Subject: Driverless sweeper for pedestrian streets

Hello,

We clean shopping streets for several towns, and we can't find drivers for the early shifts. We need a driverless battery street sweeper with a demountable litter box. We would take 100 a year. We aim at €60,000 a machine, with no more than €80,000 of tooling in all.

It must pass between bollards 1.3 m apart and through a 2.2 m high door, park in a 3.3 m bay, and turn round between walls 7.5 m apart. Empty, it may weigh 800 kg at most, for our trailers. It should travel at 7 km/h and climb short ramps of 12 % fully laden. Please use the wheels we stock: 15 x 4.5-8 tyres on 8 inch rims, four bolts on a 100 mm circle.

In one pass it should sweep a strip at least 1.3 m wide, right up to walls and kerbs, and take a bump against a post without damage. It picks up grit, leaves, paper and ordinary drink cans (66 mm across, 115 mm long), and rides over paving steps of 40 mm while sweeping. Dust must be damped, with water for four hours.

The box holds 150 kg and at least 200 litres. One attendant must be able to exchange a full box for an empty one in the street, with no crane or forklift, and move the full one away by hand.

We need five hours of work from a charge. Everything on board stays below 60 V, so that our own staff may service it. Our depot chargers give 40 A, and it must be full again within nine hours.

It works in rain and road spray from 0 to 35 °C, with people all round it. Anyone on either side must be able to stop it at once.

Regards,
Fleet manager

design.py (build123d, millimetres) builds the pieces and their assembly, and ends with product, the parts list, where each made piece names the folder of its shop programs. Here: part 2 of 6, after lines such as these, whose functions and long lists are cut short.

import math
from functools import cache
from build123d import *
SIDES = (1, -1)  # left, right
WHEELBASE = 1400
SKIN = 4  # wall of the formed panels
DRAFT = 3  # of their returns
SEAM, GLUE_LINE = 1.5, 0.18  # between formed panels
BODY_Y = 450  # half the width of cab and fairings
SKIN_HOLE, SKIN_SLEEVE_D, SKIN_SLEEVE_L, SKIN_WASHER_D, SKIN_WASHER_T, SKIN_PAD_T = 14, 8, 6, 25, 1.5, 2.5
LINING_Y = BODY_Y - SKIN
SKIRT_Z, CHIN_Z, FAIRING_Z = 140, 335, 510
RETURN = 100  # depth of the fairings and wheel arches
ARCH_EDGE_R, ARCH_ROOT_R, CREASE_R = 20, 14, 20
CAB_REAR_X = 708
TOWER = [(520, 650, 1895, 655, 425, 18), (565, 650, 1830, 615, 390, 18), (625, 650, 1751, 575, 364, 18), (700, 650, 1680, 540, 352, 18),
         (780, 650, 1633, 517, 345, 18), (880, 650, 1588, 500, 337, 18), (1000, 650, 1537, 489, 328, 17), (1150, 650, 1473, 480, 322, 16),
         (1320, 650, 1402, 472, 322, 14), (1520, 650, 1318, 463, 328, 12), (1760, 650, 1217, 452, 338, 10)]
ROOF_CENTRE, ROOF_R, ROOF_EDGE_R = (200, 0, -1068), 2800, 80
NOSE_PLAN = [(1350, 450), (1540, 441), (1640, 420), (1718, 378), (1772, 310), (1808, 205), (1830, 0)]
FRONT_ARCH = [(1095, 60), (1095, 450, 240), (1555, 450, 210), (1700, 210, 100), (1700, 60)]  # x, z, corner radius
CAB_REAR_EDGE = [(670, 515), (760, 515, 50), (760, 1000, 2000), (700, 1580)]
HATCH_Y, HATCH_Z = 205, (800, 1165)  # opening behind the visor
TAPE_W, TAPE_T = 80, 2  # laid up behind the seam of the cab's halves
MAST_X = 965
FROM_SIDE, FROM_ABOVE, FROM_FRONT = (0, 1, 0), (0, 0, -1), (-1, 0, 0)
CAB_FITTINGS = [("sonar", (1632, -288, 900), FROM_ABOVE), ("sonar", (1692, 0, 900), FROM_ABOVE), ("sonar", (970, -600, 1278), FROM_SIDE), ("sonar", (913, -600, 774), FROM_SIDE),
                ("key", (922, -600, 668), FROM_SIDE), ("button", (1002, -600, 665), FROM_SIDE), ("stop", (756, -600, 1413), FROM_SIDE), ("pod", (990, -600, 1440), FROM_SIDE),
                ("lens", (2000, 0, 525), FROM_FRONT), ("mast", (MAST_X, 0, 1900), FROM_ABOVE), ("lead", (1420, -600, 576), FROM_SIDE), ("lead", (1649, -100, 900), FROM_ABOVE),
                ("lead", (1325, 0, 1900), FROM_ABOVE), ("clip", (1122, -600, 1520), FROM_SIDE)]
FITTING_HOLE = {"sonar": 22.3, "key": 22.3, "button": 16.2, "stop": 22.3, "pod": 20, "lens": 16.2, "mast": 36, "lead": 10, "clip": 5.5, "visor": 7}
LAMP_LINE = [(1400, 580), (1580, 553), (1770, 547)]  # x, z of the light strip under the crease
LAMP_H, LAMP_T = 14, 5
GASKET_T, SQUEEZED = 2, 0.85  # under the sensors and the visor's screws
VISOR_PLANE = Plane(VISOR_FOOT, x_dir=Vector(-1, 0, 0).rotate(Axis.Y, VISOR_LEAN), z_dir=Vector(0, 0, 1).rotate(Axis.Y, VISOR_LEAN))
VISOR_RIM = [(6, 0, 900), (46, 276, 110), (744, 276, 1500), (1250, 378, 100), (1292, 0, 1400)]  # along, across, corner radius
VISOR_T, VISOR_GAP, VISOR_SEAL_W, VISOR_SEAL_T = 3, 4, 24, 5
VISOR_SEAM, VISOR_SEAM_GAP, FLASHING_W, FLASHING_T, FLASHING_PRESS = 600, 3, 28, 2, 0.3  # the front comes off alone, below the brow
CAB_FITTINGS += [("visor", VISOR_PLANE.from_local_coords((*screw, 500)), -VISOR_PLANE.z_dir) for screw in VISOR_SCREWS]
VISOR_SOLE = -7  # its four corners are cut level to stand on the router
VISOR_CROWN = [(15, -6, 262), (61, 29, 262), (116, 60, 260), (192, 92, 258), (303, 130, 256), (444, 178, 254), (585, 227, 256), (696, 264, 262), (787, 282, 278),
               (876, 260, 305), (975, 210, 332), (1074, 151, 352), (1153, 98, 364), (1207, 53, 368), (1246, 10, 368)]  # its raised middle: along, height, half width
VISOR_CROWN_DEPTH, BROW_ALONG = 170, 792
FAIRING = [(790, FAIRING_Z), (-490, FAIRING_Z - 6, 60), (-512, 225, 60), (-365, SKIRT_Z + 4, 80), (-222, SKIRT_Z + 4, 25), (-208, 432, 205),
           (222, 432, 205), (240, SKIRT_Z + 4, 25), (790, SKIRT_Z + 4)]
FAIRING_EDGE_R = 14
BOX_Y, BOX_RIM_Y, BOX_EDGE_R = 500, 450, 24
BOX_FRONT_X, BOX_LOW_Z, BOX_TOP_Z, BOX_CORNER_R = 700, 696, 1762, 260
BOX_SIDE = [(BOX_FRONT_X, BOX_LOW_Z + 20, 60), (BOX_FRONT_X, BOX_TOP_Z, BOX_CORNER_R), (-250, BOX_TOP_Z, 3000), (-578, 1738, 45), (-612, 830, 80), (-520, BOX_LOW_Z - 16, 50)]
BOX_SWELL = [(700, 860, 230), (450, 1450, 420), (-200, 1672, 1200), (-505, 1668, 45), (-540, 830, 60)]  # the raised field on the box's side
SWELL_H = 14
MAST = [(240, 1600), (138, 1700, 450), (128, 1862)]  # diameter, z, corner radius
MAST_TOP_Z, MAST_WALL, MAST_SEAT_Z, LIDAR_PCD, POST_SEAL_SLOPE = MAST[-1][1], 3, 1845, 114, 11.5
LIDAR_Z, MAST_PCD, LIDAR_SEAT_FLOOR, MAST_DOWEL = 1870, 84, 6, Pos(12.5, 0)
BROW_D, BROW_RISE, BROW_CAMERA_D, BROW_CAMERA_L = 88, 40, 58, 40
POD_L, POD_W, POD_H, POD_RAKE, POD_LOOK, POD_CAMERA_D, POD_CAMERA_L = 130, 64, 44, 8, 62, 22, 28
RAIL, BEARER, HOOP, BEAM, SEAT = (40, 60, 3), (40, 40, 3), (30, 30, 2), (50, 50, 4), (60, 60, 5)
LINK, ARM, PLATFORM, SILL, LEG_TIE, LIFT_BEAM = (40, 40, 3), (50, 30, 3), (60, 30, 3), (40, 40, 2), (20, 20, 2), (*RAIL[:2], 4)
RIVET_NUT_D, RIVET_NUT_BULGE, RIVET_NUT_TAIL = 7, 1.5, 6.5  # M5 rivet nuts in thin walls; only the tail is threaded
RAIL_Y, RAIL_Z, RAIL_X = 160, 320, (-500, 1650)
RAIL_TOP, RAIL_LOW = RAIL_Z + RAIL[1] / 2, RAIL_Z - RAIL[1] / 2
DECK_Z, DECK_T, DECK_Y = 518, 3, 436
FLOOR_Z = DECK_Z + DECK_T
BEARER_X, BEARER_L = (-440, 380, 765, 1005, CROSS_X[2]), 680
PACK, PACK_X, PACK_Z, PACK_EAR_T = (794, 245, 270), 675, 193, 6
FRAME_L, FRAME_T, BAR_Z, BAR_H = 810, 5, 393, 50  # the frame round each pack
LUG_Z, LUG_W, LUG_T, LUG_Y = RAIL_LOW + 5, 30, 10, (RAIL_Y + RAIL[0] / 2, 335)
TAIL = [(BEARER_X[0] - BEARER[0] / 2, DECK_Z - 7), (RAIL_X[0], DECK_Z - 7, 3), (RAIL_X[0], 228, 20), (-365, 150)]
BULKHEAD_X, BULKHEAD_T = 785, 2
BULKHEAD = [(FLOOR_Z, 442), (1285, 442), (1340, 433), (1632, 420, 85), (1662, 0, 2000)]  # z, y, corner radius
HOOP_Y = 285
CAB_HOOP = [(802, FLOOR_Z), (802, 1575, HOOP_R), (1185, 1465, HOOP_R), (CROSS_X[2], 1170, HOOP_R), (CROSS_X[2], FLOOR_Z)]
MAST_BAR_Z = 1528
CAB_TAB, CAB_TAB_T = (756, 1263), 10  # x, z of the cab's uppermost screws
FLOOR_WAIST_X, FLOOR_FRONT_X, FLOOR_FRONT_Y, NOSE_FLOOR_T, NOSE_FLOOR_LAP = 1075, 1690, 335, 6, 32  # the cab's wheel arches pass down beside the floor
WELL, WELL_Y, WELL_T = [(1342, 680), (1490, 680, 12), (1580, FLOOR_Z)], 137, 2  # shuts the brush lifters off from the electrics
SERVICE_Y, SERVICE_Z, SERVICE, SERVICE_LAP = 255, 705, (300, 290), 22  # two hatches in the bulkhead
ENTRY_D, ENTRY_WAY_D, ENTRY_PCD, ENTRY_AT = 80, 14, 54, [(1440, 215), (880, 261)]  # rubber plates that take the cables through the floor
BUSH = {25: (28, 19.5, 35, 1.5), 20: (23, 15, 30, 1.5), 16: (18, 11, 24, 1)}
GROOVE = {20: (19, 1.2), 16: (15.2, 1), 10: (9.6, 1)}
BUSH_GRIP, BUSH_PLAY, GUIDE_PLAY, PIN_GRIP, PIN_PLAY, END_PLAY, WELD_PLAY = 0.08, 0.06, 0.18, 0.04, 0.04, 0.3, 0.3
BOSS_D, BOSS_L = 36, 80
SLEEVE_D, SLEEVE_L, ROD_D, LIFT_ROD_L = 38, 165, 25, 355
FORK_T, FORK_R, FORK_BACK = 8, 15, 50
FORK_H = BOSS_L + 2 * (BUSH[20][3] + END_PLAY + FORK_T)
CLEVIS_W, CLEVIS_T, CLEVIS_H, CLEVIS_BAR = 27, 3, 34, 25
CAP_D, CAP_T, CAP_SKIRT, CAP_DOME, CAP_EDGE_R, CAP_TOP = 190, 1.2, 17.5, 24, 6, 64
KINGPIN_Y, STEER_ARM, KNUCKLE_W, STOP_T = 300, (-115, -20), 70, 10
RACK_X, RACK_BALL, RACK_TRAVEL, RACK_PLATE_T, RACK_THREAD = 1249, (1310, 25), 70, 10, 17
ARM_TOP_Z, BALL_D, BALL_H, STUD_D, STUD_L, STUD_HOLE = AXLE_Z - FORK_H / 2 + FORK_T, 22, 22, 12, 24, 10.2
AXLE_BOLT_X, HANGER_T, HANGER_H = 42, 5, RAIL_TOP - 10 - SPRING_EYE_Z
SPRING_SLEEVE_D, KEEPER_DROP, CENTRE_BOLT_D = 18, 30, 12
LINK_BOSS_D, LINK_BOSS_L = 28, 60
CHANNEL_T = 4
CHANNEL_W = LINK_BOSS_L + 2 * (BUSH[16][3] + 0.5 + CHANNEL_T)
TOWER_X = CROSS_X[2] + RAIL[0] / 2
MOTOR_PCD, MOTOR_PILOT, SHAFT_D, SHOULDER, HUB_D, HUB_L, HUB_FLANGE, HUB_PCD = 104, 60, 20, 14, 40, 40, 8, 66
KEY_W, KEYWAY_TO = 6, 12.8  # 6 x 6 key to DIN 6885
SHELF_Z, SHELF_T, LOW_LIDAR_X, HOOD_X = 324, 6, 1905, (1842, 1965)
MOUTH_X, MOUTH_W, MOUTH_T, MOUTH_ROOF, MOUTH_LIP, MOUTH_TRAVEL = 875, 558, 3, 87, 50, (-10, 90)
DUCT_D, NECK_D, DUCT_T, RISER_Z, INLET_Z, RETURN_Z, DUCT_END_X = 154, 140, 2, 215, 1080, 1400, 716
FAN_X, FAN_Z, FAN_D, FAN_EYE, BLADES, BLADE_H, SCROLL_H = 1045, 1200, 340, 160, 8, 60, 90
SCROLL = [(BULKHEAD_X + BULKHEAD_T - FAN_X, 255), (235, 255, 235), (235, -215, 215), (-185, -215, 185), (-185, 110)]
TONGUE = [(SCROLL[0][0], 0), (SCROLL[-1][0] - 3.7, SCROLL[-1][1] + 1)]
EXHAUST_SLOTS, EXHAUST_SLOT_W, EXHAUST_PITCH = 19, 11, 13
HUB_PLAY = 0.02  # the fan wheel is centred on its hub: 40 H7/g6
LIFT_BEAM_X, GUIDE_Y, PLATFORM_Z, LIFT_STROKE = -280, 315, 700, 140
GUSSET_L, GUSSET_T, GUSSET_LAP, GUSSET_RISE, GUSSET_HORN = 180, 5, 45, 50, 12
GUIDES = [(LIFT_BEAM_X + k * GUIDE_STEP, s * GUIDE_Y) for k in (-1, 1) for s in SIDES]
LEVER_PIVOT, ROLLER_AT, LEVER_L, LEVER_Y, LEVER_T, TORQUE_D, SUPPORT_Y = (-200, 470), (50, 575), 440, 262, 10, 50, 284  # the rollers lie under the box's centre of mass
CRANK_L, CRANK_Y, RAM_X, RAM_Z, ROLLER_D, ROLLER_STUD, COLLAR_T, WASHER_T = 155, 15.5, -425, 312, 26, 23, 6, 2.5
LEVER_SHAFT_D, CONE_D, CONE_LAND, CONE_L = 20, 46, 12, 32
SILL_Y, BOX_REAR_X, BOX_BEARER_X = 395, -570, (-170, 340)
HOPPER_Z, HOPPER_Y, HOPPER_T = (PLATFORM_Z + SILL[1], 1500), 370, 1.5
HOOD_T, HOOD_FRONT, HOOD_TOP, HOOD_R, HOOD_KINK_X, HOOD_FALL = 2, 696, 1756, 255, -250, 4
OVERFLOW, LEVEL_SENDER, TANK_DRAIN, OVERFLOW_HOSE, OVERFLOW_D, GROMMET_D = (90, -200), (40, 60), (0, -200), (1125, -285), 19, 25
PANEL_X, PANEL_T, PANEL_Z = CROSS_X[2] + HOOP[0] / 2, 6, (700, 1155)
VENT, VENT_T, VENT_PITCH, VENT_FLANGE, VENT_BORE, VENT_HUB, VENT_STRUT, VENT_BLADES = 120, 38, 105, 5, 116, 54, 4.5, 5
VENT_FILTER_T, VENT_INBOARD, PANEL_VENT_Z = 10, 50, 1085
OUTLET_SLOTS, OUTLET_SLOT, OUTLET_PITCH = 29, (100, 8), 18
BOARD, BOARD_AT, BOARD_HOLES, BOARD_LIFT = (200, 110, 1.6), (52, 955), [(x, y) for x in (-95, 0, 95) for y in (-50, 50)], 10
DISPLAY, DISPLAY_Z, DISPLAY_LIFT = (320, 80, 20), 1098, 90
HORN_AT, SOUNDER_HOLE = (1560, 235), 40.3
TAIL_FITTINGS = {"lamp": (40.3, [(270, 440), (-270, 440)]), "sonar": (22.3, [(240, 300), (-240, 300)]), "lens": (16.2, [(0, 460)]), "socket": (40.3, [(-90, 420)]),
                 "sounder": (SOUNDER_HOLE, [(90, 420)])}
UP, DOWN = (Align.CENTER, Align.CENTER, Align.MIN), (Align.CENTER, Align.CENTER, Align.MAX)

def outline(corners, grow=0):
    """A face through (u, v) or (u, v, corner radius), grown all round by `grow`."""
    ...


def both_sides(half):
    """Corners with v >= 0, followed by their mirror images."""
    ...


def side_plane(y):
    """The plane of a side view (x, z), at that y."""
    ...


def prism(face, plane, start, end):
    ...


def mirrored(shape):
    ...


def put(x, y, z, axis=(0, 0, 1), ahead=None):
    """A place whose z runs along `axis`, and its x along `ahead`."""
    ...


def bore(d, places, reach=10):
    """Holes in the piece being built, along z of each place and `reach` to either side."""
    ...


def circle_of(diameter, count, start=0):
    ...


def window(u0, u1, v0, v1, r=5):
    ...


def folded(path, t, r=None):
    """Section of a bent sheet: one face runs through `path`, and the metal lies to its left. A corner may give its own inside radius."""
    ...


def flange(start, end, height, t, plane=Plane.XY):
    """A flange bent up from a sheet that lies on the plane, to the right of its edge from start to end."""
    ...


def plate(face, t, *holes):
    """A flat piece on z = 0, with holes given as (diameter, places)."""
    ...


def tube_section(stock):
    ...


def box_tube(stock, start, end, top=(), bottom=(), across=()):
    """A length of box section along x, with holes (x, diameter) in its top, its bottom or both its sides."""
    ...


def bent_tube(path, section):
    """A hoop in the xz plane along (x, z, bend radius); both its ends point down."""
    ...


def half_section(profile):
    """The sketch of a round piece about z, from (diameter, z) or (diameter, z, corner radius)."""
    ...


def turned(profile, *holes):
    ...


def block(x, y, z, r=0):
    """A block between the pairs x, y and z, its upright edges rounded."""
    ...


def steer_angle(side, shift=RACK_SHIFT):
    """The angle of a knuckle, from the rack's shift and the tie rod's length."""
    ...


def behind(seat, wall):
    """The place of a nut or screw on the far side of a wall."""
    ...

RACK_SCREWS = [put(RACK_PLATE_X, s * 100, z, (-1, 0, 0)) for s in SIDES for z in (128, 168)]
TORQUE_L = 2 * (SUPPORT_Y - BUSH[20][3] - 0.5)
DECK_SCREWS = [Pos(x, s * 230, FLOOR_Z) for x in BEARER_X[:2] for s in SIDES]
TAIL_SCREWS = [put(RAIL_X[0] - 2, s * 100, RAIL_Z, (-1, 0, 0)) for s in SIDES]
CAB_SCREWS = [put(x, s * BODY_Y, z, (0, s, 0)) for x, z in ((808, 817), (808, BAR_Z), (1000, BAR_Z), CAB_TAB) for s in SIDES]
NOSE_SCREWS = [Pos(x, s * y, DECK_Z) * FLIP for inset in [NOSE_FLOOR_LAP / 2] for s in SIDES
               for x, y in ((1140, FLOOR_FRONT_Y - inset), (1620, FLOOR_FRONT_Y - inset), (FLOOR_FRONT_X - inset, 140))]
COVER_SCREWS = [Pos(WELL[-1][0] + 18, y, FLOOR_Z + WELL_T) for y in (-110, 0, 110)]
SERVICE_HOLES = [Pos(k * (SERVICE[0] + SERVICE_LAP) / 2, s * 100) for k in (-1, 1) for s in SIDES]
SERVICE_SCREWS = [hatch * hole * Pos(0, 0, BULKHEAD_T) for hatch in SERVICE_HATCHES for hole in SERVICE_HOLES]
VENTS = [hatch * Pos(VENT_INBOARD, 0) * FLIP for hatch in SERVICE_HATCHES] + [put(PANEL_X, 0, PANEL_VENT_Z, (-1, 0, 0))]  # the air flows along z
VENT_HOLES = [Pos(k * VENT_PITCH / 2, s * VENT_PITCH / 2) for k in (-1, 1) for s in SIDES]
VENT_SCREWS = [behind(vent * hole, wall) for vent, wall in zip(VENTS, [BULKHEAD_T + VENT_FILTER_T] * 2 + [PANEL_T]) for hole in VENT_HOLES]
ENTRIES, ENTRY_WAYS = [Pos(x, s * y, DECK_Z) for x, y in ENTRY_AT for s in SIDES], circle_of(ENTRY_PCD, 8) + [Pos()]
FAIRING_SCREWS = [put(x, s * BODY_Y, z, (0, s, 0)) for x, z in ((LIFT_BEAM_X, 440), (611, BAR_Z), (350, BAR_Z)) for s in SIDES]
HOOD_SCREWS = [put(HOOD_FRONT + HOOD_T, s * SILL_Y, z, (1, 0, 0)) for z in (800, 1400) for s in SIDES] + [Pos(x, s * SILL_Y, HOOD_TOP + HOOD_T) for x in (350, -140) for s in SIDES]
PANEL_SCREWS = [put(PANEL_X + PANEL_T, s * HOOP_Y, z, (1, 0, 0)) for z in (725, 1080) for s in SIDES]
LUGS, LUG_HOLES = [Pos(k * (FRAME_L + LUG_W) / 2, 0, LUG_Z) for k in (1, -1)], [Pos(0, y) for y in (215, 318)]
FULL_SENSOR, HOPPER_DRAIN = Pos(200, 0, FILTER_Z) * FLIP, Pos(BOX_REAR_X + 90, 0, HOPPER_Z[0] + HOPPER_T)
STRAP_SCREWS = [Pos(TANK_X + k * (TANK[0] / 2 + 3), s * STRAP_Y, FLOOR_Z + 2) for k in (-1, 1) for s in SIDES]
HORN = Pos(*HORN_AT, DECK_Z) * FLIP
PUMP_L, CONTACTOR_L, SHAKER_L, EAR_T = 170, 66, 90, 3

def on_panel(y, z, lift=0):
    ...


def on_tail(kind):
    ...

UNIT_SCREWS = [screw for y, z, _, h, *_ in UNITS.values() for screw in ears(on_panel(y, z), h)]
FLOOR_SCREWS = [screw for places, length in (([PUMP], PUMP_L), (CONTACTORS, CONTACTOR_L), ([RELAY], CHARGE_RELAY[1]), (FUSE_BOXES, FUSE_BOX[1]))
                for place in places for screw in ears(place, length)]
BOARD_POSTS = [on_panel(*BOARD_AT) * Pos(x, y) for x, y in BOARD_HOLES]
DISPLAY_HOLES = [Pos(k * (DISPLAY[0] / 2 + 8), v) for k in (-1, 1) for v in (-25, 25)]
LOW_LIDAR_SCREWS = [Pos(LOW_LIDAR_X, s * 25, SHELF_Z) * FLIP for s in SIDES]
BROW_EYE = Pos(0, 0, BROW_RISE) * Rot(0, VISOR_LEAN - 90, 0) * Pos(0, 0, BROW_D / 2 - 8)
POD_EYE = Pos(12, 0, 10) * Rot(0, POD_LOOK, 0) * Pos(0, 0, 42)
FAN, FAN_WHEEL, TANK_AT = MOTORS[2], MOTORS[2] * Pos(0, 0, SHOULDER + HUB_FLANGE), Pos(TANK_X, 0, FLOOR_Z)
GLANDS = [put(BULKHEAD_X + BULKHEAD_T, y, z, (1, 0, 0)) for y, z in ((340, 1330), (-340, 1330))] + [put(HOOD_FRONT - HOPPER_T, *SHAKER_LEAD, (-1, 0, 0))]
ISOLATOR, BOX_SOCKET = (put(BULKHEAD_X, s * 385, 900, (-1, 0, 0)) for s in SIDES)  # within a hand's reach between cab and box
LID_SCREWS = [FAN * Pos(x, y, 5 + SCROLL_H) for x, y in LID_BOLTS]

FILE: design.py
FRAME_RIVET_NUTS = [screw * Pos(0, 0, -held) for screws, held in ((DECK_SCREWS, DECK_T), (TAIL_SCREWS, 2), (STRAP_SCREWS, 2), (FLOOR_SCREWS, EAR_T), (LID_SCREWS, 2 + SCROLL_H),
                                                                  (COVER_SCREWS, WELL_T)) for screw in screws]


# ======== Skin
def level_section(z, middle, front, wide, narrow, fullness):
    """Points round one level section: a full oval that narrows toward its front."""
    points = []
    for k in range(64):
        along, across = -math.cos(k * math.tau / 64), -math.sin(k * math.tau / 64)
        s = math.copysign(1 - (1 - abs(along)) * (1 - 0.6 * along**2), along)
        half = (wide + (narrow - wide) * s) * math.sqrt(max(1 - abs(s) ** fullness, 0))
        points.append(Vector(middle + (front - middle) * s, math.copysign(half, across), z))
    return points


def faired(rows):
    """The rows, and two more between each pair on a fair curve through them."""
    beyond = lambda end, inner, third: [3 * a - 3 * b + c for a, b, c in zip(end, inner, third)]
    padded = [beyond(*rows[:3]), *rows, beyond(*rows[:-4:-1])]
    return [[b + t * (c - a + t * (2 * a - 5 * b + 4 * c - d + t * (3 * (b - c) + d - a))) / 2 for a, b, c, d in zip(*padded[k:k + 4])]
            for k in range(len(rows) - 1) for t in (0, 1 / 3, 2 / 3)] + [rows[-1]]


def ring_loft(rings):
    return Solid.make_loft([Wire([Edge.make_spline(ring, periodic=True, parameters=list(range(len(ring) + 1)))]) for ring in rings])


@cache
def tower(rows, grow, levels, crowding):
    """The loft through level sections, or the same body `grow` further out along its normals."""
    if not grow:
        return ring_loft([level_section(*row) for row in faired(rows)])
    flank = tower(rows, 0, levels, crowding).faces().sort_by(SortBy.AREA).filter_by(GeomType.BSPLINE)[-1]

    def moved(u, v):
        normal = flank.normal_at(u, v)
        return flank.position_at(u, v) + Vector(normal.X, normal.Y) * grow / (1 - normal.Z**2)

    return ring_loft([[moved(u / 64, (v / levels) ** crowding) for u in range(64)] for v in range(levels + 1)])


@cache
def cab_crown(grow):
    """The cab's tower under its domed roof, with the edge between them rounded."""
    column = tower(tuple(TOWER), grow, 26, 1.6)
    with BuildPart() as body:
        add(column)
        with Locations(ROOF_CENTRE):
            Sphere(ROOF_R + grow, rotation=(90, 0, -90), mode=Mode.INTERSECT)
        fillet(body.faces().filter_by(GeomType.SPHERE).edges(), ROOF_EDGE_R + grow)
    return body.part


def cab_plan(grow):
    """The lower body seen from above: straight flanks and a full nose."""
    nose = Edge.make_spline([Vector(x, -y) for x, y in both_sides(NOSE_PLAN)], tangents=[Vector(1, 0), Vector(-1, 0)])
    nose = Edge.make_spline([nose @ (k / 40) + (nose % (k / 40)).cross(Vector(0, 0, grow)) for k in range(41)], tangents=[Vector(1, 0), Vector(-1, 0)])
    corners = [nose @ 1, Vector(CAB_REAR_X - 45, BODY_Y + grow), Vector(CAB_REAR_X - 45, -BODY_Y - grow), nose @ 0]
    return Face(Wire([nose, *(Edge.make_line(a, b) for a, b in zip(corners, corners[1:]))]))


def drafted(corners, grow, y_face, y_back, slope=1):
    """A side-view outline, true at y_face and widening (slope -1: narrowing) by the draft toward y_back."""
    more = slope * abs(y_back - y_face) * math.tan(math.radians(DRAFT))
    return Solid.make_loft([side_plane(y_face) * outline(corners, grow).outer_wire(), side_plane(y_back) * outline(corners, grow + more).outer_wire()], ruled=True)


@cache
def cab_body(grow):
    """The right half of the cab as a solid, running a little past its trimmed edges."""
    crown, plan = cab_crown(grow), prism(cab_plan(grow), Plane.XY, SKIRT_Z - 45, BOX_TOP_Z)
    waist, floor = TOWER[0][0] + 10, RETURN - BODY_Y - grow
    arch = drafted(FRONT_ARCH, -grow, -BODY_Y - 5 - grow, floor, -1)
    with BuildPart() as body:
        add(crown)
        with Locations((WHEELBASE, 0, waist)):
            Box(4000, 2000, waist, align=DOWN)
        add(plan, mode=Mode.INTERSECT)
        split(bisect_by=side_plane(20))
        add(arch, mode=Mode.SUBTRACT)
        cut = [e for e in body.edges(Select.LAST) if e.center().Z > SKIRT_Z - 40]
        fillet([e for e in cut if e.bounding_box().max.Y < floor - 5], ARCH_EDGE_R + grow)
        fillet([e for e in cut if abs(e.center().Y - floor) < 0.1 and e.bounding_box().size.Y < 1], ARCH_ROOT_R - grow)
        flank = body.faces().sort_by(SortBy.AREA).filter_by(GeomType.BSPLINE)[-1]
        fillet([e for e in flank.edges() if e.center().Y < -100 and e.center().Z < 1380], CREASE_R + grow)
    return body.part


def cab_trims():
    """What the router takes out of a cab half: from the side (x, z) and from the front (y, z)."""
    side = [outline(FRONT_ARCH, -20), outline(CAB_REAR_EDGE + [(CAB_REAR_EDGE[0][0], CAB_REAR_EDGE[-1][1])])]
    front = [outline([(30, HATCH_Z[0]), (-HATCH_Y, HATCH_Z[0], 50), (-HATCH_Y, HATCH_Z[1], 50), (30, HATCH_Z[1])]),
             outline([(30, CHIN_Z), (-BODY_Y - 10, CHIN_Z), (-BODY_Y - 10, 0), (30, 0)])]
    return side, front


@cache
def cab_seats():
    """Each fitting of the cab's right half and middle: its kind, its hole and its plane on the outer face."""
    seats = []
    for kind, start, way in CAB_FITTINGS:
        point, normal = meet(cab_body(0), start, way)
        normal = Vector(0, 0, 1) if kind == "mast" else normal
        seats.append((kind, FITTING_HOLE[kind], Plane(point, x_dir=normal.cross(Vector(1, 0, 0.01)).cross(normal), z_dir=normal)))
    return seats


def seats_of(kind):
    """Places of one kind of fitting on the whole cab, the right side's first."""
    right = [plane for name, _, plane in cab_seats() if name == kind]
    flip = lambda v: Vector(v.X, -v.Y, v.Z)
    return [p.location for p in right] + [Plane(flip(p.origin), flip(p.x_dir), flip(p.z_dir)).location for p in right if p.origin.Y < -1]


def sensor_seats(kind):
    """Places of the sensors in cab, tail and hopper, on their squeezed gaskets, each with its nut's. Under the curved bonnet a nut bears on the high spots."""
    walls = [(seat, SKIN + TAPE_T * (abs(seat.position.Y) < 1) + (0.4 if seat.z_axis.direction.Z > 0.5 else 0.05)) for seat in seats_of(kind)]
    walls += [(seat, 2) for seat in on_tail(kind) + [FULL_SENSOR] * (kind == "sonar")]
    return [(seat * Pos(0, 0, SQUEEZED * GASKET_T), behind(seat, wall)) for seat, wall in walls]


@cache
def make_cab_right():
    outer, inner = cab_body(0), cab_body(-SKIN)
    side, front = cab_trims()
    cuts = [prism(side[0], Plane.XZ, BODY_Y - RETURN - 10, BODY_Y + 10), prism(side[1], Plane.XZ, BODY_Y - 50, BODY_Y + 10),
            prism(front[0], Plane.YZ, 1250, 1900), prism(front[1], Plane.YZ, WHEELBASE, 1900)]
    cuts += [Solid.make_cylinder(d / 2, 40, plane.offset(-20)) for _, d, plane in cab_seats()]
    with BuildPart() as shell:
        add(outer)
        with Locations((CAB_REAR_X, -GLUE_LINE / 2, SKIRT_Z)):
            Box(1200, 500, 1600, align=(Align.MIN, Align.MAX, Align.MIN), mode=Mode.INTERSECT)
        add(inner, mode=Mode.SUBTRACT)
        add(cuts, mode=Mode.SUBTRACT)
        bore(SKIN_HOLE, CAB_SCREWS[1::2])
    return shell.part


def make_cab_left():
    return mirrored(make_cab_right())


def seam_tape(low, high):
    """Glass-fibre tape that laps both halves of the cab from inside, between two heights."""
    outer, inner = cab_body(-SKIN - GLUE_LINE / 2), cab_body(-SKIN - TAPE_T)
    with BuildPart() as tape:
        add(outer)
        add(block((BULKHEAD_X + 10, 1900), (-TAPE_W / 2, 0), (low, high)), mode=Mode.INTERSECT)
        add(inner, mode=Mode.SUBTRACT)
        add([Solid.make_cylinder(d / 2, 40, plane.offset(-20)) for _, d, plane in cab_seats() if plane.origin.Y > -1], mode=Mode.SUBTRACT)
        mirror(about=Plane.XZ)
    return tape.part


def make_nose_tape():
    return seam_tape(CHIN_Z + 3, HATCH_Z[0] - 3)


def make_roof_tape():
    return seam_tape(HATCH_Z[1] + 3, BOX_TOP_Z)


def make_nose_floor():
    """Bonded into the cab all round, and screwed to the cab floor: it ties the halves, carries the nose and keeps the road's spray out."""
    lining, y, tip = cab_body(-SKIN - GLUE_LINE / 2), FLOOR_FRONT_Y - NOSE_FLOOR_LAP, NOSE_PLAN[-1][0] - SKIN
    hub = Vector(FLOOR_WAIST_X, 0, FLOOR_Z + NOSE_FLOOR_T)
    right = [meet(lining, hub + ray * 800, -ray)[0] for angle in range(91) for ray in [Vector(0, -1).rotate(Axis.Z, angle)]]
    edge = both_sides([(p.X, round(-p.Y, 6)) for p in right])
    rim = [Edge.make_three_point_arc(*edge[k:k + 3]) for k in range(0, len(edge) - 1, 2) if edge[k + 1][0] > NOSE_PLAN[0][0]]
    corners = [rim[-1] @ 1, edge[-1], edge[0], rim[0] @ 0]
    with BuildPart() as floor:
        with BuildSketch(Plane.XY.offset(FLOOR_Z)):
            make_face(rim + [Edge.make_line(a, b) for a, b in zip(corners, corners[1:])])
            add(window(BULKHEAD_X, FLOOR_FRONT_X - NOSE_FLOOR_LAP, -y, y, 20), mode=Mode.SUBTRACT)
            add([window(tip - 2 * TAPE_T, tip + 10, -TAPE_W / 2 - 1, TAPE_W / 2 + 1, 0), window(tip - 40, tip + 10, -12, 12)], mode=Mode.SUBTRACT)  # round the tape and the camera
        extrude(amount=NOSE_FLOOR_T)
        bore(RIVET_NUT_D, NOSE_SCREWS)
    return floor.part


@cache
def visor_middle(grow):
    rows = tuple((along, high - VISOR_CROWN_DEPTH, high, half, half, 3) for along, high, half in VISOR_CROWN)
    return Plane(origin=(0, 0, 0), x_dir=(0, 0, 1), z_dir=(1, 0, 0)) * tower(rows, grow, 56, 1)


@cache
def visor_body(grow):
    """The visor's border, which follows the cab, and its raised middle, in the visor's own plane."""
    border, middle = VISOR_PLANE.location.inverse() * cab_crown(VISOR_GAP + VISOR_T + grow), visor_middle(grow)
    with BuildPart() as body:
        add(border)
        add(middle)
    return body.part


def visor_rim(grow=0):
    return outline(both_sides(VISOR_RIM), grow)


@cache
def visor_seats():
    """Holes in the visor, in its own plane: for the mast's post, the brow camera and its screws."""
    local = VISOR_PLANE.to_local_coords
    down = local(Vector(MAST_X, 0, 0)) - local(Vector(MAST_X, 0, 1))
    mast, _ = meet(visor_middle(0), local(Vector(MAST_X, 0, 1900)), down)
    brow, _ = meet(visor_middle(0), (BROW_ALONG, 0, 500), FROM_ABOVE)
    screws = [("visor", FITTING_HOLE["visor"], Plane(VISOR_PLANE.location.inverse() * seat).offset(VISOR_GAP + VISOR_T)) for seat in seats_of("visor")]
    return [("mast", FITTING_HOLE["mast"], Plane(mast, z_dir=-down)), ("pod", FITTING_HOLE["pod"], Plane(brow, x_dir=(1, 0, 0), z_dir=(0, 0, 1))), *screws]


def visor_plan(start, end):
    """What lies inside the visor's rim between two stations along it."""
    return (visor_rim() & window(start, end, -BODY_Y, BODY_Y, 0)).face()


def visor_plans():
    """Outlines of the visor's front, and of its cap on the roof."""
    return visor_plan(0, VISOR_SEAM - VISOR_SEAM_GAP / 2), visor_plan(VISOR_SEAM + VISOR_SEAM_GAP / 2, VISOR_RIM[-1][0])


def visor_sheet(plan, grow=0, t=VISOR_T):
    """A sheet of the visor's shape inside that outline, its outer face `grow` further out."""
    outer, rim = visor_body(grow), prism(plan, Plane.XY, VISOR_SOLE, 400)
    inner = visor_body(grow - t) & prism(visor_rim(5), Plane.XY, -90, 400)
    holes = [Solid.make_cylinder(d / 2, 40, plane.offset(-20)) for _, d, plane in visor_seats()]
    with BuildPart() as sheet:
        add(outer)
        add(rim, mode=Mode.INTERSECT)
        add(inner, mode=Mode.SUBTRACT)
        add(holes, mode=Mode.SUBTRACT)
    return sheet.part


def make_visor():
    """Covers the electrical bay. It carries nothing, and comes off by its four screws."""
    return visor_sheet(visor_plans()[0])


def make_visor_cap():
    """Stays on the roof, with the brow camera and under the mast."""
    return visor_sheet(visor_plans()[1])


def make_visor_flashing():
    """Bonded to the cap, it laps the visor's upper edge and leads the rain over the seam."""
    return visor_sheet(visor_plan(VISOR_SEAM - FLASHING_W / 2, VISOR_SEAM + FLASHING_W / 2), FLASHING_T, FLASHING_T + FLASHING_PRESS)


def meet(body, start, way):
    """Where a line from start first meets the body, and the outward normal there."""
    point, normal = body.find_intersection_points(Axis(start, way))[0]
    return point, normal * -math.copysign(1, normal.dot(Vector(way)))


def make_visor_seal():
    """Soft light-guide strip that beds the visor on the cab, squeezed by a fifth."""
    rim = VISOR_PLANE * visor_rim().outer_wire()
    spots = [meet(cab_crown(0), rim @ (k / 90) + VISOR_PLANE.z_dir * 500, -VISOR_PLANE.z_dir) for k in range(90)]
    across = [(spots[(k + 1) % 90][0] - spots[k - 1][0]).cross(spots[k][1]).normalized() for k in range(90)]
    section = [(u * VISOR_SEAL_W / 2, (VISOR_GAP + v * VISOR_SEAL_T) / 2) for u, v in ((-1, -1), (1, -1), (1, 1), (-1, 1))]
    rails = [Edge.make_spline([p + side * u + n * v for (p, n), side in zip(spots, across)], periodic=True, parameters=list(range(91))) for u, v in section]
    with BuildPart() as seal:
        add(Solid(Shell([Face.make_surface_from_curves(rails[k - 1], rails[k]) for k in range(4)])))
    return seal.part


@cache
def make_light_strip_right():
    band = prism(cab_plan(LAMP_T), Plane.XY, 500, 620) - prism(cab_plan(0), Plane.XY, 490, 630)
    with BuildPart() as strip:
        with BuildSketch(Plane.XZ):
            SlotArc(Edge.make_three_point_arc(*LAMP_LINE), LAMP_H)
        extrude(amount=BODY_Y + 10)
        add(band, mode=Mode.INTERSECT)
    return strip.part


def make_light_strip_left():
    return mirrored(make_light_strip_right())


def pan(corners, grow, y_face, y_back, edge_r):
    """A drafted block on the right side with the edge of its face rounded."""
    block = drafted(corners, grow, y_face - grow, y_back - grow)
    with BuildPart() as body:
        add(block)
        fillet(body.faces().sort_by(Axis.Y)[0].edges(), edge_r + grow)
    return body.part


def fairing_body(grow):
    return pan(FAIRING, grow, -BODY_Y, RETURN - BODY_Y + 20, FAIRING_EDGE_R)


@cache
def make_fairing_right():
    outer, inner = fairing_body(0), fairing_body(-SKIN)
    with BuildPart() as shell:
        add(outer)
        with Locations((CAB_REAR_X - SEAM, RETURN - BODY_Y, 0)):
            Box(1400, 200, 700, align=(Align.MAX, Align.MAX, Align.MIN), mode=Mode.INTERSECT)
        add(inner, mode=Mode.SUBTRACT)
        bore(SKIN_HOLE, FAIRING_SCREWS[1::2])
    return shell.part


def make_fairing_left():
    return mirrored(make_fairing_right())


def fair_ring(face):
    """One smooth curve round a face of the box's side, through its points on evenly spread rays."""
    hub, edge = Vector(0, (BOX_LOW_Z + BOX_TOP_Z) / 2), face.outer_wire()
    rays = [Edge.make_line(hub, hub + Vector(2000, 0).rotate(Axis.Z, angle)) for angle in range(0, 360, 3)]
    return Wire([Edge.make_spline([edge.closest_points(ray)[0] for ray in rays], periodic=True, parameters=list(range(len(rays) + 1)))])


def box_side_body(grow):
    block = pan(BOX_SIDE, grow, -BOX_Y, 20 - BOX_RIM_Y, BOX_EDGE_R)
    foot, top = side_plane(-BOX_Y - grow) * fair_ring(outline(BOX_SIDE, -BOX_EDGE_R - 4)), side_plane(-BOX_Y - grow - SWELL_H) * fair_ring(outline(BOX_SWELL))
    swell = Solid.make_loft([foot, top], ruled=True)
    with BuildPart() as body:
        add(block)
        add(swell)
    return body.part


@cache
def make_box_side_right():
    outer, inner = box_side_body(0), box_side_body(-SKIN)
    with BuildPart() as shell:
        add(outer)
        split(bisect_by=side_plane(-BOX_RIM_Y))
        add(inner, mode=Mode.SUBTRACT)
    return shell.part


def make_box_side_left():
    return mirrored(make_box_side_right())


def make_box_hood():
    """Front wall and roof of the box in one rolled sheet."""
    tail = Vector(HOOD_KINK_X, HOOD_TOP) + Vector(BOX_REAR_X - 6 - HOOD_KINK_X, 0).rotate(Axis.Z, HOOD_FALL)
    section = folded([(tail.X, tail.Y), (HOOD_KINK_X, HOOD_TOP, 300), (HOOD_FRONT, HOOD_TOP, HOOD_R), (HOOD_FRONT, HOPPER_Z[0] - 10)], HOOD_T)
    with BuildPart() as hood:
        extrude(Plane.XZ * section, amount=BOX_RIM_Y - 1, both=True)
        bore(5.5, HOOD_SCREWS)
        hopper_ports()
    return hood.part


def make_deck():
    reach = LEVER_PIVOT[0] + LEVER_L
    with BuildPart() as deck:
        with BuildSketch(Plane.XY.offset(DECK_Z)):
            add(outline(both_sides([(RAIL_X[0] - 2, 345), (-440, DECK_Y, 40), (BEARER_X[2] - 0.5, DECK_Y)])))
            for s in SIDES:  # ways for the lift levers, their rollers and their lock pins
                add(window(LEVER_PIVOT[0] + 10, reach + 24, s * (LEVER_Y - 5), s * (LEVER_Y + LEVER_T + 5), 8), mode=Mode.SUBTRACT)
                add(window(ROLLER_AT[0] - 40, ROLLER_AT[0] + 62, s * (LEVER_Y - 18), s * (SUPPORT_Y + 7), 8), mode=Mode.SUBTRACT)
                add(window(reach - 18, reach + 14, s * (LEVER_Y - 44), s * (LEVER_Y + 2 * LEVER_T), 8), mode=Mode.SUBTRACT)
        extrude(amount=DECK_T)
        bore(5.5, DECK_SCREWS)
        bore(ROD_D + 4, [Pos(x, y, DECK_Z) for x, y in GUIDES + [(BOX_BEARER_X[1], 0)]])  # the rods and the seat sensor
    return deck.part


def make_tail_panel():
    with BuildPart() as panel:
        extrude(Plane.XZ * folded(TAIL[::-1], 2), amount=BODY_Y - RETURN - 2, both=True)
        bore(5.5, TAIL_SCREWS)
        for kind, (d, _) in TAIL_FITTINGS.items():
            bore(d, on_tail(kind))
    return panel.part


def mast_body(inset):
    """The mast's flared outline as a solid, `inset` further in."""
    (foot, low), (waist, middle, flare), (head, top) = MAST
    return turned([(0, low), (foot - 2 * inset, low), (waist - 2 * inset, middle, flare), (head - 2 * inset, top - inset), (0, top - inset)])


def mast_well(grow):
    """The drafted pocket in the mast's top, for the hub of the lidar's seat."""
    floor = MAST_SEAT_Z - 1 - grow
    return turned([(0, floor), (59 + 2 * grow, floor, 2 + grow), (61 + 2 * grow, MAST_TOP_Z), (0, MAST_TOP_Z)])


def make_mast():
    """The flared fairing round the lidar's post. It hangs from the lidar's seat, and its foot follows the visor."""
    roof = Pos(-MAST_X, 0, 1.5) * VISOR_PLANE.location * visor_middle(0)
    screws = [Pos(0, 0, MAST_TOP_Z) * hole for hole in circle_of(MAST_PCD, 3)]
    with BuildPart() as mast:
        add(mast_body(0))
        add(mast_body(MAST_WALL), mode=Mode.SUBTRACT)
        add(mast_well(MAST_WALL))
        add([mast_well(0), roof], mode=Mode.SUBTRACT)
        with Locations(screws):
            Cone(3, 3.3, 13, align=DOWN)
        bore(2.3, screws, 11)
        bore(31, [Pos(0, 0, MAST_SEAT_Z)])
    return mast.part


def make_lidar_seat():
    """Carries the lidar on the steel post: the nut clamps it to the post's shoulder, and a dowel clocks it."""
    under, top, head = MAST_TOP_Z - MAST_SEAT_Z, LIDAR_Z - MAST_SEAT_Z, MAST[-1][0]
    outside = [(20.2, 0), (55, 0), (56, 0.5), (56, under), (head, under), (head, top)]
    with BuildPart() as seat:
        revolve(half_section(outside + [(96, top), (96, top - 3), (44, top - 3), (44, LIDAR_SEAT_FLOOR), (20.2, LIDAR_SEAT_FLOOR)]), Axis.Z)
        bore(3.1, [MAST_DOWEL])
        bore(3.3, [Pos(0, 0, top) * hole for hole in circle_of(MAST_PCD, 3)])
        bore(3, [Pos(0, 0, top) * hole for hole in circle_of(LIDAR_PCD, 3)])  # M3
    return seat.part


def pod_spigot():
    """The spigot by which a camera pod is bonded into its hole; the lead passes through it."""
    with Locations((0, 0, 4)):
        Cylinder(FITTING_HOLE["pod"] / 2 - 0.1, 14, align=DOWN)


def make_brow_pod():
    visor = Pos(0, 0, GLUE_LINE) * visor_seats()[1][2].location.inverse() * visor_middle(0)
    with BuildPart() as pod:
        with Locations((0, 0, BROW_RISE)):
            Sphere(BROW_D / 2)
        with Locations(BROW_EYE):
            Cylinder(BROW_CAMERA_D / 2 + 6, 25, align=DOWN)  # lens hood
        with Locations((0, 0, -8)):
            Cone(40, 30, 24, align=UP)
        add(visor, mode=Mode.SUBTRACT)
        pod_spigot()
        bore(BROW_CAMERA_D + 0.2, [BROW_EYE], BROW_CAMERA_L)
        bore(10, [Pos()], BROW_RISE)
    return pod.part


@cache
def make_side_pod():
    lying = Plane((0, 0, POD_H - POD_W / 2 - 2), x_dir=(0, 0, -1), z_dir=(1, 0, 0)).rotated((0, -POD_RAKE, 0))
    drop = [Vector(0, -POD_L * 0.62), Vector(POD_W * 0.3, -POD_L * 0.35), Vector(POD_W / 2, POD_L * 0.08), Vector(0, POD_L * 0.38)]
    back = Edge.make_spline(drop, tangents=[Vector(1, 0), Vector(-1, 0)])
    with BuildPart() as pod:
        revolve(lying * (Plane.XZ * Face(Wire([back, Edge.make_line(drop[-1], drop[0])]))), Axis(lying.origin, lying.z_dir))
        split(bisect_by=Plane.XY.offset(GLUE_LINE - 0.06))
        with Locations(POD_EYE):
            Cylinder(POD_CAMERA_D / 2 + 4, 28, align=DOWN)
        pod_spigot()
        bore(POD_CAMERA_D + 0.2, [POD_EYE], POD_CAMERA_L)
        bore(10, [Pos()], 14)
        bore(8, [POD_EYE], 54)
    return pod.part

def cap_profile():
    """The inside of a hub cap, from its middle outward: (radius, z)."""
    return [(0, 0), (30, 0, 150), (CAP_D / 2 - CAP_T, CAP_DOME, CAP_EDGE_R), (CAP_D / 2 - CAP_T, CAP_DOME + CAP_SKIRT)]


@cache
def make_hub_cap():
    with BuildPart() as cap:
        revolve(Plane.XZ * folded(cap_profile()[::-1], CAP_T), Axis.Z)
    return cap.part


# ======== Chassis
@cache
def make_rail():
    return box_tube(RAIL, *RAIL_X)


@cache
def make_cross_member():
    half = RAIL_Y - RAIL[0] / 2
    return box_tube(RAIL, -half, half)


def make_tail_member():
    with BuildPart() as member:
        add(make_cross_member())
        bore(RIVET_NUT_D, [put(screw.position.Y, RAIL[0] / 2, 0, (0, 1, 0)) for screw in TAIL_SCREWS])
    return member.part


@cache
def make_post():
    return box_tube(BEARER, RAIL_TOP, DECK_Z - BEARER[1])


@cache
def make_bearer():
    return box_tube(BEARER, -BEARER_L / 2, BEARER_L / 2, top=[(screw.position.Y, RIVET_NUT_D) for screw in DECK_SCREWS[:2]])


def make_lift_beam():
    return box_tube(LIFT_BEAM, -BEARER_L / 2, BEARER_L / 2)


@cache
def make_beam_gusset():
    """One on each side of a rail, notched round the lift beam: they lead the twist of ram and guides into the rail's walls."""
    end, notch = GUSSET_L / 2, (LIFT_BEAM[0] + WELD_PLAY) / 2
    half = [(-GUSSET_LAP, end, 6), (-GUSSET_T, end, 6), (GUSSET_RISE, notch + GUSSET_HORN, 6), (GUSSET_RISE, notch), (0, notch, 4)]
    return plate(outline([(x, z, *r) for z, x, *r in both_sides(half)]), GUSSET_T)


@cache
def make_axle_seat():
    return box_tube(SEAT, -60, 60, bottom=[(k * AXLE_BOLT_X, 11) for k in (-1, 1)])


def make_nose_beam():
    return box_tube(LIFT_BEAM, TOWER_X, 1812)


def make_mast_bar():
    half = HOOP_Y - HOOP[0] / 2
    return box_tube(BEARER, -half, half, top=[(0, 12)], bottom=[(0, 12)])


def make_mast_post():
    foot = MAST_BAR_Z + BEARER[1] / 2 - MAST_SEAT_Z
    with BuildPart() as post:
        revolve(half_section([(12, foot), (30, foot), (30, 0), (17.6, 0), (17.6, 2.5), (20, 2.5), (20, 16), (18, 17), (12, 17)]), Axis.Z)  # M20 x 1.5
        bore(3, [MAST_DOWEL], 7)
    return post.part


@cache
def make_front_hanger():
    return plate(outline([(-45, HANGER_H, 4), (-28, -22, 14), (28, -22, 14), (45, HANGER_H, 4)]), HANGER_T, (12.5, [Pos()]))


@cache
def make_rear_hanger():
    """The spring's tail slides between the sleeves on its two bolts."""
    low = -KEEPER_DROP - 20
    face = outline([(2, HANGER_H, 4), (2, 26, 6), (-24, 22, 14), (-24, low, 14), (24, low, 14), (75, HANGER_H, 4)])
    return plate(face, HANGER_T, (12.5, [Pos(), Pos(0, -KEEPER_DROP)]))


def make_rack_plate():
    face = outline([(y, z, r) for z, y, r in both_sides([(112, 120, 8), (190, 120, 20), (235, 90, 20), (RAIL_TOP - 10, 90, 8)])])
    return plate(face, RACK_PLATE_T, (9, [Pos(screw.position.Y, screw.position.Z) for screw in RACK_SCREWS]))


@cache
def make_pack_frame():
    """Guards a pack, stiffens its lugs and carries the skin's lower screws. The pack goes in from below."""
    x, (root, end), low, top = FRAME_L / 2, LUG_Y, BAR_Z - BAR_H / 2, BAR_Z + BAR_H / 2
    leg = outline([(root, LUG_Z), (end + 10, LUG_Z, 20), (410, low, 20), (BODY_Y, low), (BODY_Y, top), (300, top, 30), (root, RAIL_TOP - 5)])
    offsets = {k * (screw.position.X - PACK_X) for screw in CAB_SCREWS[2:6] + FAIRING_SCREWS[2:] for k in (-1, 1)}
    with BuildPart() as frame:
        extrude(folded([(x, root), (x, LINING_Y), (-x, LINING_Y), (-x, root)], FRAME_T), amount=top)
        extrude(Plane.YZ * leg, amount=FRAME_L, both=True, mode=Mode.INTERSECT)
        bore(5, [put(offset, LINING_Y, BAR_Z, (0, 1, 0)) for offset in sorted(offsets)])
    return frame.part


@cache
def make_pack_lug():
    (root, end), x = LUG_Y, LUG_W / 2
    return plate(outline([(-x, root), (x, root), (x, end, 6), (-x, end, 6)]), LUG_T, (8, LUG_HOLES))


@cache
def make_fairing_bracket():
    top = RAIL_TOP + RAIL[1]
    with BuildPart() as bracket:
        extrude(Plane.YZ * folded([(SUPPORT_Y + 16, top), (LINING_Y, top), (LINING_Y, top + 45)], 6, 10), amount=14, both=True)
        bore(5, [Pos(-LIFT_BEAM_X, 0, 0) * FAIRING_SCREWS[0]])
    return bracket.part


def make_cab_floor():
    plan = outline(both_sides([(BEARER_X[2] + 0.5, DECK_Y), (FLOOR_WAIST_X, DECK_Y, 5), (FLOOR_WAIST_X, FLOOR_FRONT_Y, 8), (FLOOR_FRONT_X, FLOOR_FRONT_Y, 40)]))
    with BuildPart() as floor:
        extrude(Pos(0, 0, DECK_Z) * (plan - window(TOWER_X - 2, WELL[-1][0] - 12, 7 - WELL_Y, WELL_Y - 7)), amount=DECK_T)
        bore(DUCT_D + WELD_PLAY, [Pos(MOUTH_X, 0, DECK_Z)])
        bore(RIVET_NUT_D, STRAP_SCREWS + FLOOR_SCREWS + COVER_SCREWS)
        bore(6.5, NOSE_SCREWS)
        bore(ENTRY_D, ENTRIES)
        bore(SOUNDER_HOLE, [HORN])
        bore(40, [TANK_AT * Pos(*TANK_DRAIN)])
        bore(GROMMET_D, [Pos(*OVERFLOW_HOSE, DECK_Z)])
    return floor.part


@cache
def make_well_cheek():
    return plate(outline([(WELL[0][0], FLOOR_Z), *WELL]), WELL_T)


def make_well_back():
    return plate(Rectangle(2 * (WELL_Y - WELL_T), WELL[0][1] - FLOOR_Z, align=(Align.CENTER, Align.MIN)), WELL_T)


def make_lifter_cover():
    with BuildPart() as cover:
        extrude(Plane.XZ * folded([*WELL, (WELL[-1][0] + 30, FLOOR_Z)], WELL_T), amount=WELL_Y + 3, both=True)
        bore(5.5, COVER_SCREWS, 3)
    return cover.part


def service_hatch(lap):
    return window(-SERVICE[0] / 2 - lap, SERVICE[0] / 2 + lap, -SERVICE[1] / 2 - lap, SERVICE[1] / 2 + lap, 20)


@cache
def make_service_cover():
    """With the box off, it opens on the fuses, the pump or the contactors, and on the plugs of the cab's switches."""
    vent = Pos(VENT_INBOARD, 0)
    return plate(service_hatch(SERVICE_LAP - 1), BULKHEAD_T, (5.5, SERVICE_HOLES), (VENT_BORE, [vent]), (4.5, [vent * hole for hole in VENT_HOLES]))


def cab_tab_blank():
    reach = BULKHEAD_X - CAB_TAB[0]
    return prism(outline([(-SKIN_HOLE, 0), (SKIN_HOLE, 0), (reach, 4), (reach, 24), (-SKIN_HOLE, 12)]), Plane.XZ, -CAB_TAB_T / 2, CAB_TAB_T / 2)


@cache
def make_cab_tab():
    """Welded behind the bulkhead; its front corner is cut away where the cab begins to narrow."""
    with BuildPart() as tab:
        add(cab_tab_blank())
        bore(5, [Pos()], 20)  # M5
    return tab.part


def make_bulkhead():
    wall = Plane.YZ.offset(BULKHEAD_X)
    y = LINING_Y - 2 * BULKHEAD_T
    with BuildPart() as bulkhead:
        with BuildSketch(wall):
            add(outline([(v, z, *r) for z, v, *r in both_sides(BULKHEAD)]))
            with Locations(((SCROLL[0][1] + TONGUE[0][1]) / 2, FAN_Z + 3 + SCROLL_H / 2)), GridLocations(EXHAUST_PITCH, 0, EXHAUST_SLOTS, 1):
                SlotOverall(SCROLL_H - 4, EXHAUST_SLOT_W, rotation=90, mode=Mode.SUBTRACT)  # the fan blows out here
            with Locations((0, MAST_BAR_Z + 20)), GridLocations(OUTLET_PITCH, 0, OUTLET_SLOTS, 1):
                SlotOverall(*OUTLET_SLOT, rotation=90, mode=Mode.SUBTRACT)  # warm air leaves the cab here
            add([Pos(s * SERVICE_Y, SERVICE_Z) * service_hatch(0) for s in SIDES], mode=Mode.SUBTRACT)
        extrude(amount=BULKHEAD_T)
        add([flange((y, 560), (y, 1000), 40, BULKHEAD_T, wall), flange((-y, 1000), (-y, 560), 40, BULKHEAD_T, wall)])
        bore(DUCT_D + WELD_PLAY, [put(BULKHEAD_X, 0, INLET_Z, (1, 0, 0))])
        bore(DUCT_D + 4, [put(BULKHEAD_X, 0, RETURN_Z, (1, 0, 0))])
        bore(16.2, GLANDS[:2])
        bore(22.3, [BOX_SOCKET])
        bore(40.3, [ISOLATOR])
        bore(RIVET_NUT_D, CAB_SCREWS[:2] + SERVICE_SCREWS)
    return bulkhead.part


@cache
def make_cab_hoop():
    with BuildPart() as hoop:
        add(bent_tube(CAB_HOOP, tube_section(HOOP)))
        bore(RIVET_NUT_D, [Pos(0, -HOOP_Y, 0) * screw for screw in PANEL_SCREWS[::2]])
    return hoop.part


def make_electrical_panel():
    with BuildPart() as panel:
        extrude(Plane.YZ.offset(PANEL_X) * window(-300, 300, *PANEL_Z, 10), amount=PANEL_T)
        bore(5.5, PANEL_SCREWS)
        bore(5, UNIT_SCREWS + [on_panel(0, DISPLAY_Z) * hole for hole in DISPLAY_HOLES])
        bore(3, BOARD_POSTS)
        bore(VENT_BORE, VENTS[2:])
        bore(4.5, VENT_SCREWS[8:])
    return panel.part


def make_control_board():
    return plate(window(-BOARD[0] / 2, BOARD[0] / 2, -BOARD[1] / 2, BOARD[1] / 2, 0), BOARD[2], (3.2, [Pos(x, y) for x, y in BOARD_HOLES]))


def make_lidar_shelf():
    face = outline(both_sides([(1765, 30, 4), (1815, 30, 20), (HOOD_X[0] - 6, 70, 10), (HOOD_X[1], 70, 40)]))
    return plate(face, SHELF_T, (5.5, [Pos(LOW_LIDAR_X, screw.position.Y) for screw in LOW_LIDAR_SCREWS]))


def make_lidar_hood():
    with BuildPart() as hood:
        extrude(Plane.XZ * folded([(HOOD_X[1], 62), (HOOD_X[0], 62), (HOOD_X[0], 0)], 4), amount=64, both=True)
        add(block((HOOD_X[0] - 60, HOOD_X[1]), (-64, 64), (-1, 70), 36), mode=Mode.INTERSECT)
        add(prism(window(20, 34, -10, 12, 4), Plane.YZ, HOOD_X[0] - 5, HOOD_X[0] + 5), mode=Mode.SUBTRACT)  # way for the lead
    return hood.part


# ======== Pivots that several joints share
def bushed_tube(d, length, seat, through=None, spare=0):
    """A tube with a chamfered seat for a bush in each end; `spare` is what the lathe leaves for a reamer."""
    half = length / 2
    end = [(seat - spare, half - 0.5 - spare / 2), (seat + 1, half), (d - 1, half), (d, half - 0.5)]
    end = [(through, half - 18), (seat, half - 18)] + end if through else end
    return turned(end + [(p[0], -p[1]) for p in end[::-1]])


@cache
def make_pivot_boss():
    return bushed_tube(BOSS_D - WELD_PLAY, BOSS_L, BUSH[20][0])


@cache
def make_link_boss():
    """Welded through both walls of a link, and then reamed."""
    return bushed_tube(LINK_BOSS_D - WELD_PLAY, LINK_BOSS_L, BUSH[16][0])


@cache
def make_guide_sleeve():
    """The sleeves of one guide are reamed parallel, in one jig, after the frame is welded."""
    return bushed_tube(SLEEVE_D, SLEEVE_L, BUSH[ROD_D][0])


def make_torque_tube():
    return bushed_tube(TORQUE_D, TORQUE_L, BUSH[LEVER_SHAFT_D][0], 21)


def headed_pin(d, grip, cheek, centred=False):
    """The head bears on z = 0. The knurled seat under it is pressed into the fork's near cheek, so that the pin turns in its bush only."""
    groove, ring = GROOVE[d]
    shank, near, far = d - PIN_PLAY, -grip - END_PLAY, -grip - END_PLAY - ring - 0.1
    head = [(0, 3), (d + 5, 3), (d + 6, 2.5), (d + 6, 0), (d + PIN_GRIP, 0), (d + PIN_GRIP, 0.5 - cheek), (shank, -cheek)]
    end = [(3.46, far - 3), (0, far)] if centred else [(0, far - 3)]
    return turned([*head, (shank, near), (groove, near), (groove, far), (shank, far), (shank, far - 2), (shank - 2, far - 3), *end])


@cache
def make_kingpin():
    return headed_pin(20, FORK_H, FORK_T, centred=True)


@cache
def make_link_pin():
    return headed_pin(16, CHANNEL_W, CHANNEL_T, centred=True)


@cache
def make_ram_pin():
    return headed_pin(16, 2 * (CRANK_Y + FORK_T), FORK_T)


@cache
def make_clevis_pin():
    return headed_pin(10, CLEVIS_W, CLEVIS_T)


@cache
def make_clevis():
    y, top = CLEVIS_W / 2, CLEVIS_H + CLEVIS_BAR / 2
    with BuildPart() as clevis:
        extrude(Plane.YZ * folded([(-y, top), (-y, 0), (y, 0), (y, top)], CLEVIS_T, 1.5 * CLEVIS_T), amount=CLEVIS_BAR / 2, both=True)
        bore(10, [put(0, 0, CLEVIS_H, (0, 1, 0))], CLEVIS_W)
    return clevis.part


def tapped_end(d, z, way):
    """Profile of an M10 hole in a rod's end, and of the chamfer round it."""
    return [(0, z + way * 32.55), (8.5, z + way * 30), (8.5, z + way * 24), (10, z + way * 24), (10, z), (d - 2, z), (d, z + way)]


@cache
def make_lift_rod():
    return turned(tapped_end(ROD_D, 0, 1) + [(ROD_D, LIFT_ROD_L - 1), (ROD_D - 2, LIFT_ROD_L), (0, LIFT_ROD_L)])


@cache
def make_drive_hub():
    """Keyed to a motor's shaft; carries a brush or the fan wheel."""
    spigot = HUB_D - HUB_PLAY
    with BuildPart() as hub:
        revolve(half_section([(SHAFT_D, 0.5), (SHAFT_D + 1, 0), (84, 0), (84, HUB_FLANGE), (spigot, HUB_FLANGE), (spigot, HUB_L - 1), (spigot - 2, HUB_L), (SHAFT_D, HUB_L)]), Axis.Z)
        add(block((0, KEYWAY_TO), (-KEY_W / 2, KEY_W / 2), (0, HUB_L)), mode=Mode.SUBTRACT)  # keyway to DIN 6885
        bore(6, circle_of(HUB_PCD, 4, 45))
    return hub.part


# ======== Front axle
def make_axle_beam():
    """The heads of the springs' centre bolts stand in its top."""
    holes = [(s * KINGPIN_Y, BOSS_D) for s in SIDES]
    return box_tube(BEAM, -KINGPIN_Y - 28, KINGPIN_Y + 28, top=holes + [(s * RAIL_Y, CENTRE_BOLT_D + 0.5) for s in SIDES], bottom=holes)


@cache
def make_knuckle_stop():
    """Welded behind the beam's end; the back of the inner knuckle meets it just past full lock."""
    side, edge = -BEAM[0] / 2, -KNUCKLE_W / 2
    nose = [Vector(x, y).rotate(Axis.Z, steer_angle(1, -RACK_TRAVEL) + 1) for x, y in ((edge, FORK_BACK - FORK_T - 6), (edge, FORK_BACK + 4), (edge - 14, FORK_BACK + 4))]
    return plate(outline([(side, -45), (side, -5), *[(p.X, p.Y, 2) for p in nose]]), STOP_T)


def fork_section(reach):
    """A fork round a pivot boss at u = 0, its back toward -u."""
    z = FORK_H / 2
    return folded([(reach, z), (-FORK_BACK, z), (-FORK_BACK, -z), (reach, -z)], FORK_T, FORK_R)


def make_knuckle_right():
    x, y = STEER_ARM[0], -STEER_ARM[1]
    half = KNUCKLE_W / 2
    cheek = [(-half, -60), (half, -60), (half, 26, 24)]
    with BuildPart() as knuckle:
        extrude(outline(cheek + [(-half, 26, 24)]), amount=FORK_H)
        extrude(outline(cheek + [(-30, 26, 40), (x - 16, y + 19, 16), (x - 20, y - 15, 16), (-half, -20, 8)]), amount=-FORK_H)  # with the steering arm
        extrude(Plane.YZ * fork_section(80), amount=150, both=True, mode=Mode.INTERSECT)
        bore(20, [Pos()], FORK_H)
        bore(STUD_D + 0.2, [Pos(x, y, -FORK_H / 2)])
        bore(25, [put(0, -FORK_BACK, 0, (0, 1, 0))])
    return knuckle.part


def make_knuckle_left():
    return mirrored(make_knuckle_right())


@cache
def make_stub_axle():
    """Seats for two 32005 bearings, a land for the seal and an M20 x 1.5 end."""
    return turned([(0, -FORK_T), (23.9, -FORK_T), (24.9, 0.5 - FORK_T), (24.9, 0), (35, 0), (35, 11), (34, 12), (24.99, 12), (24.99, 66), (24, 66.5),
                   (17.6, 66.5), (17.6, 69.5), (20, 69.5), (20, 92), (18, 93), (0, 93)])
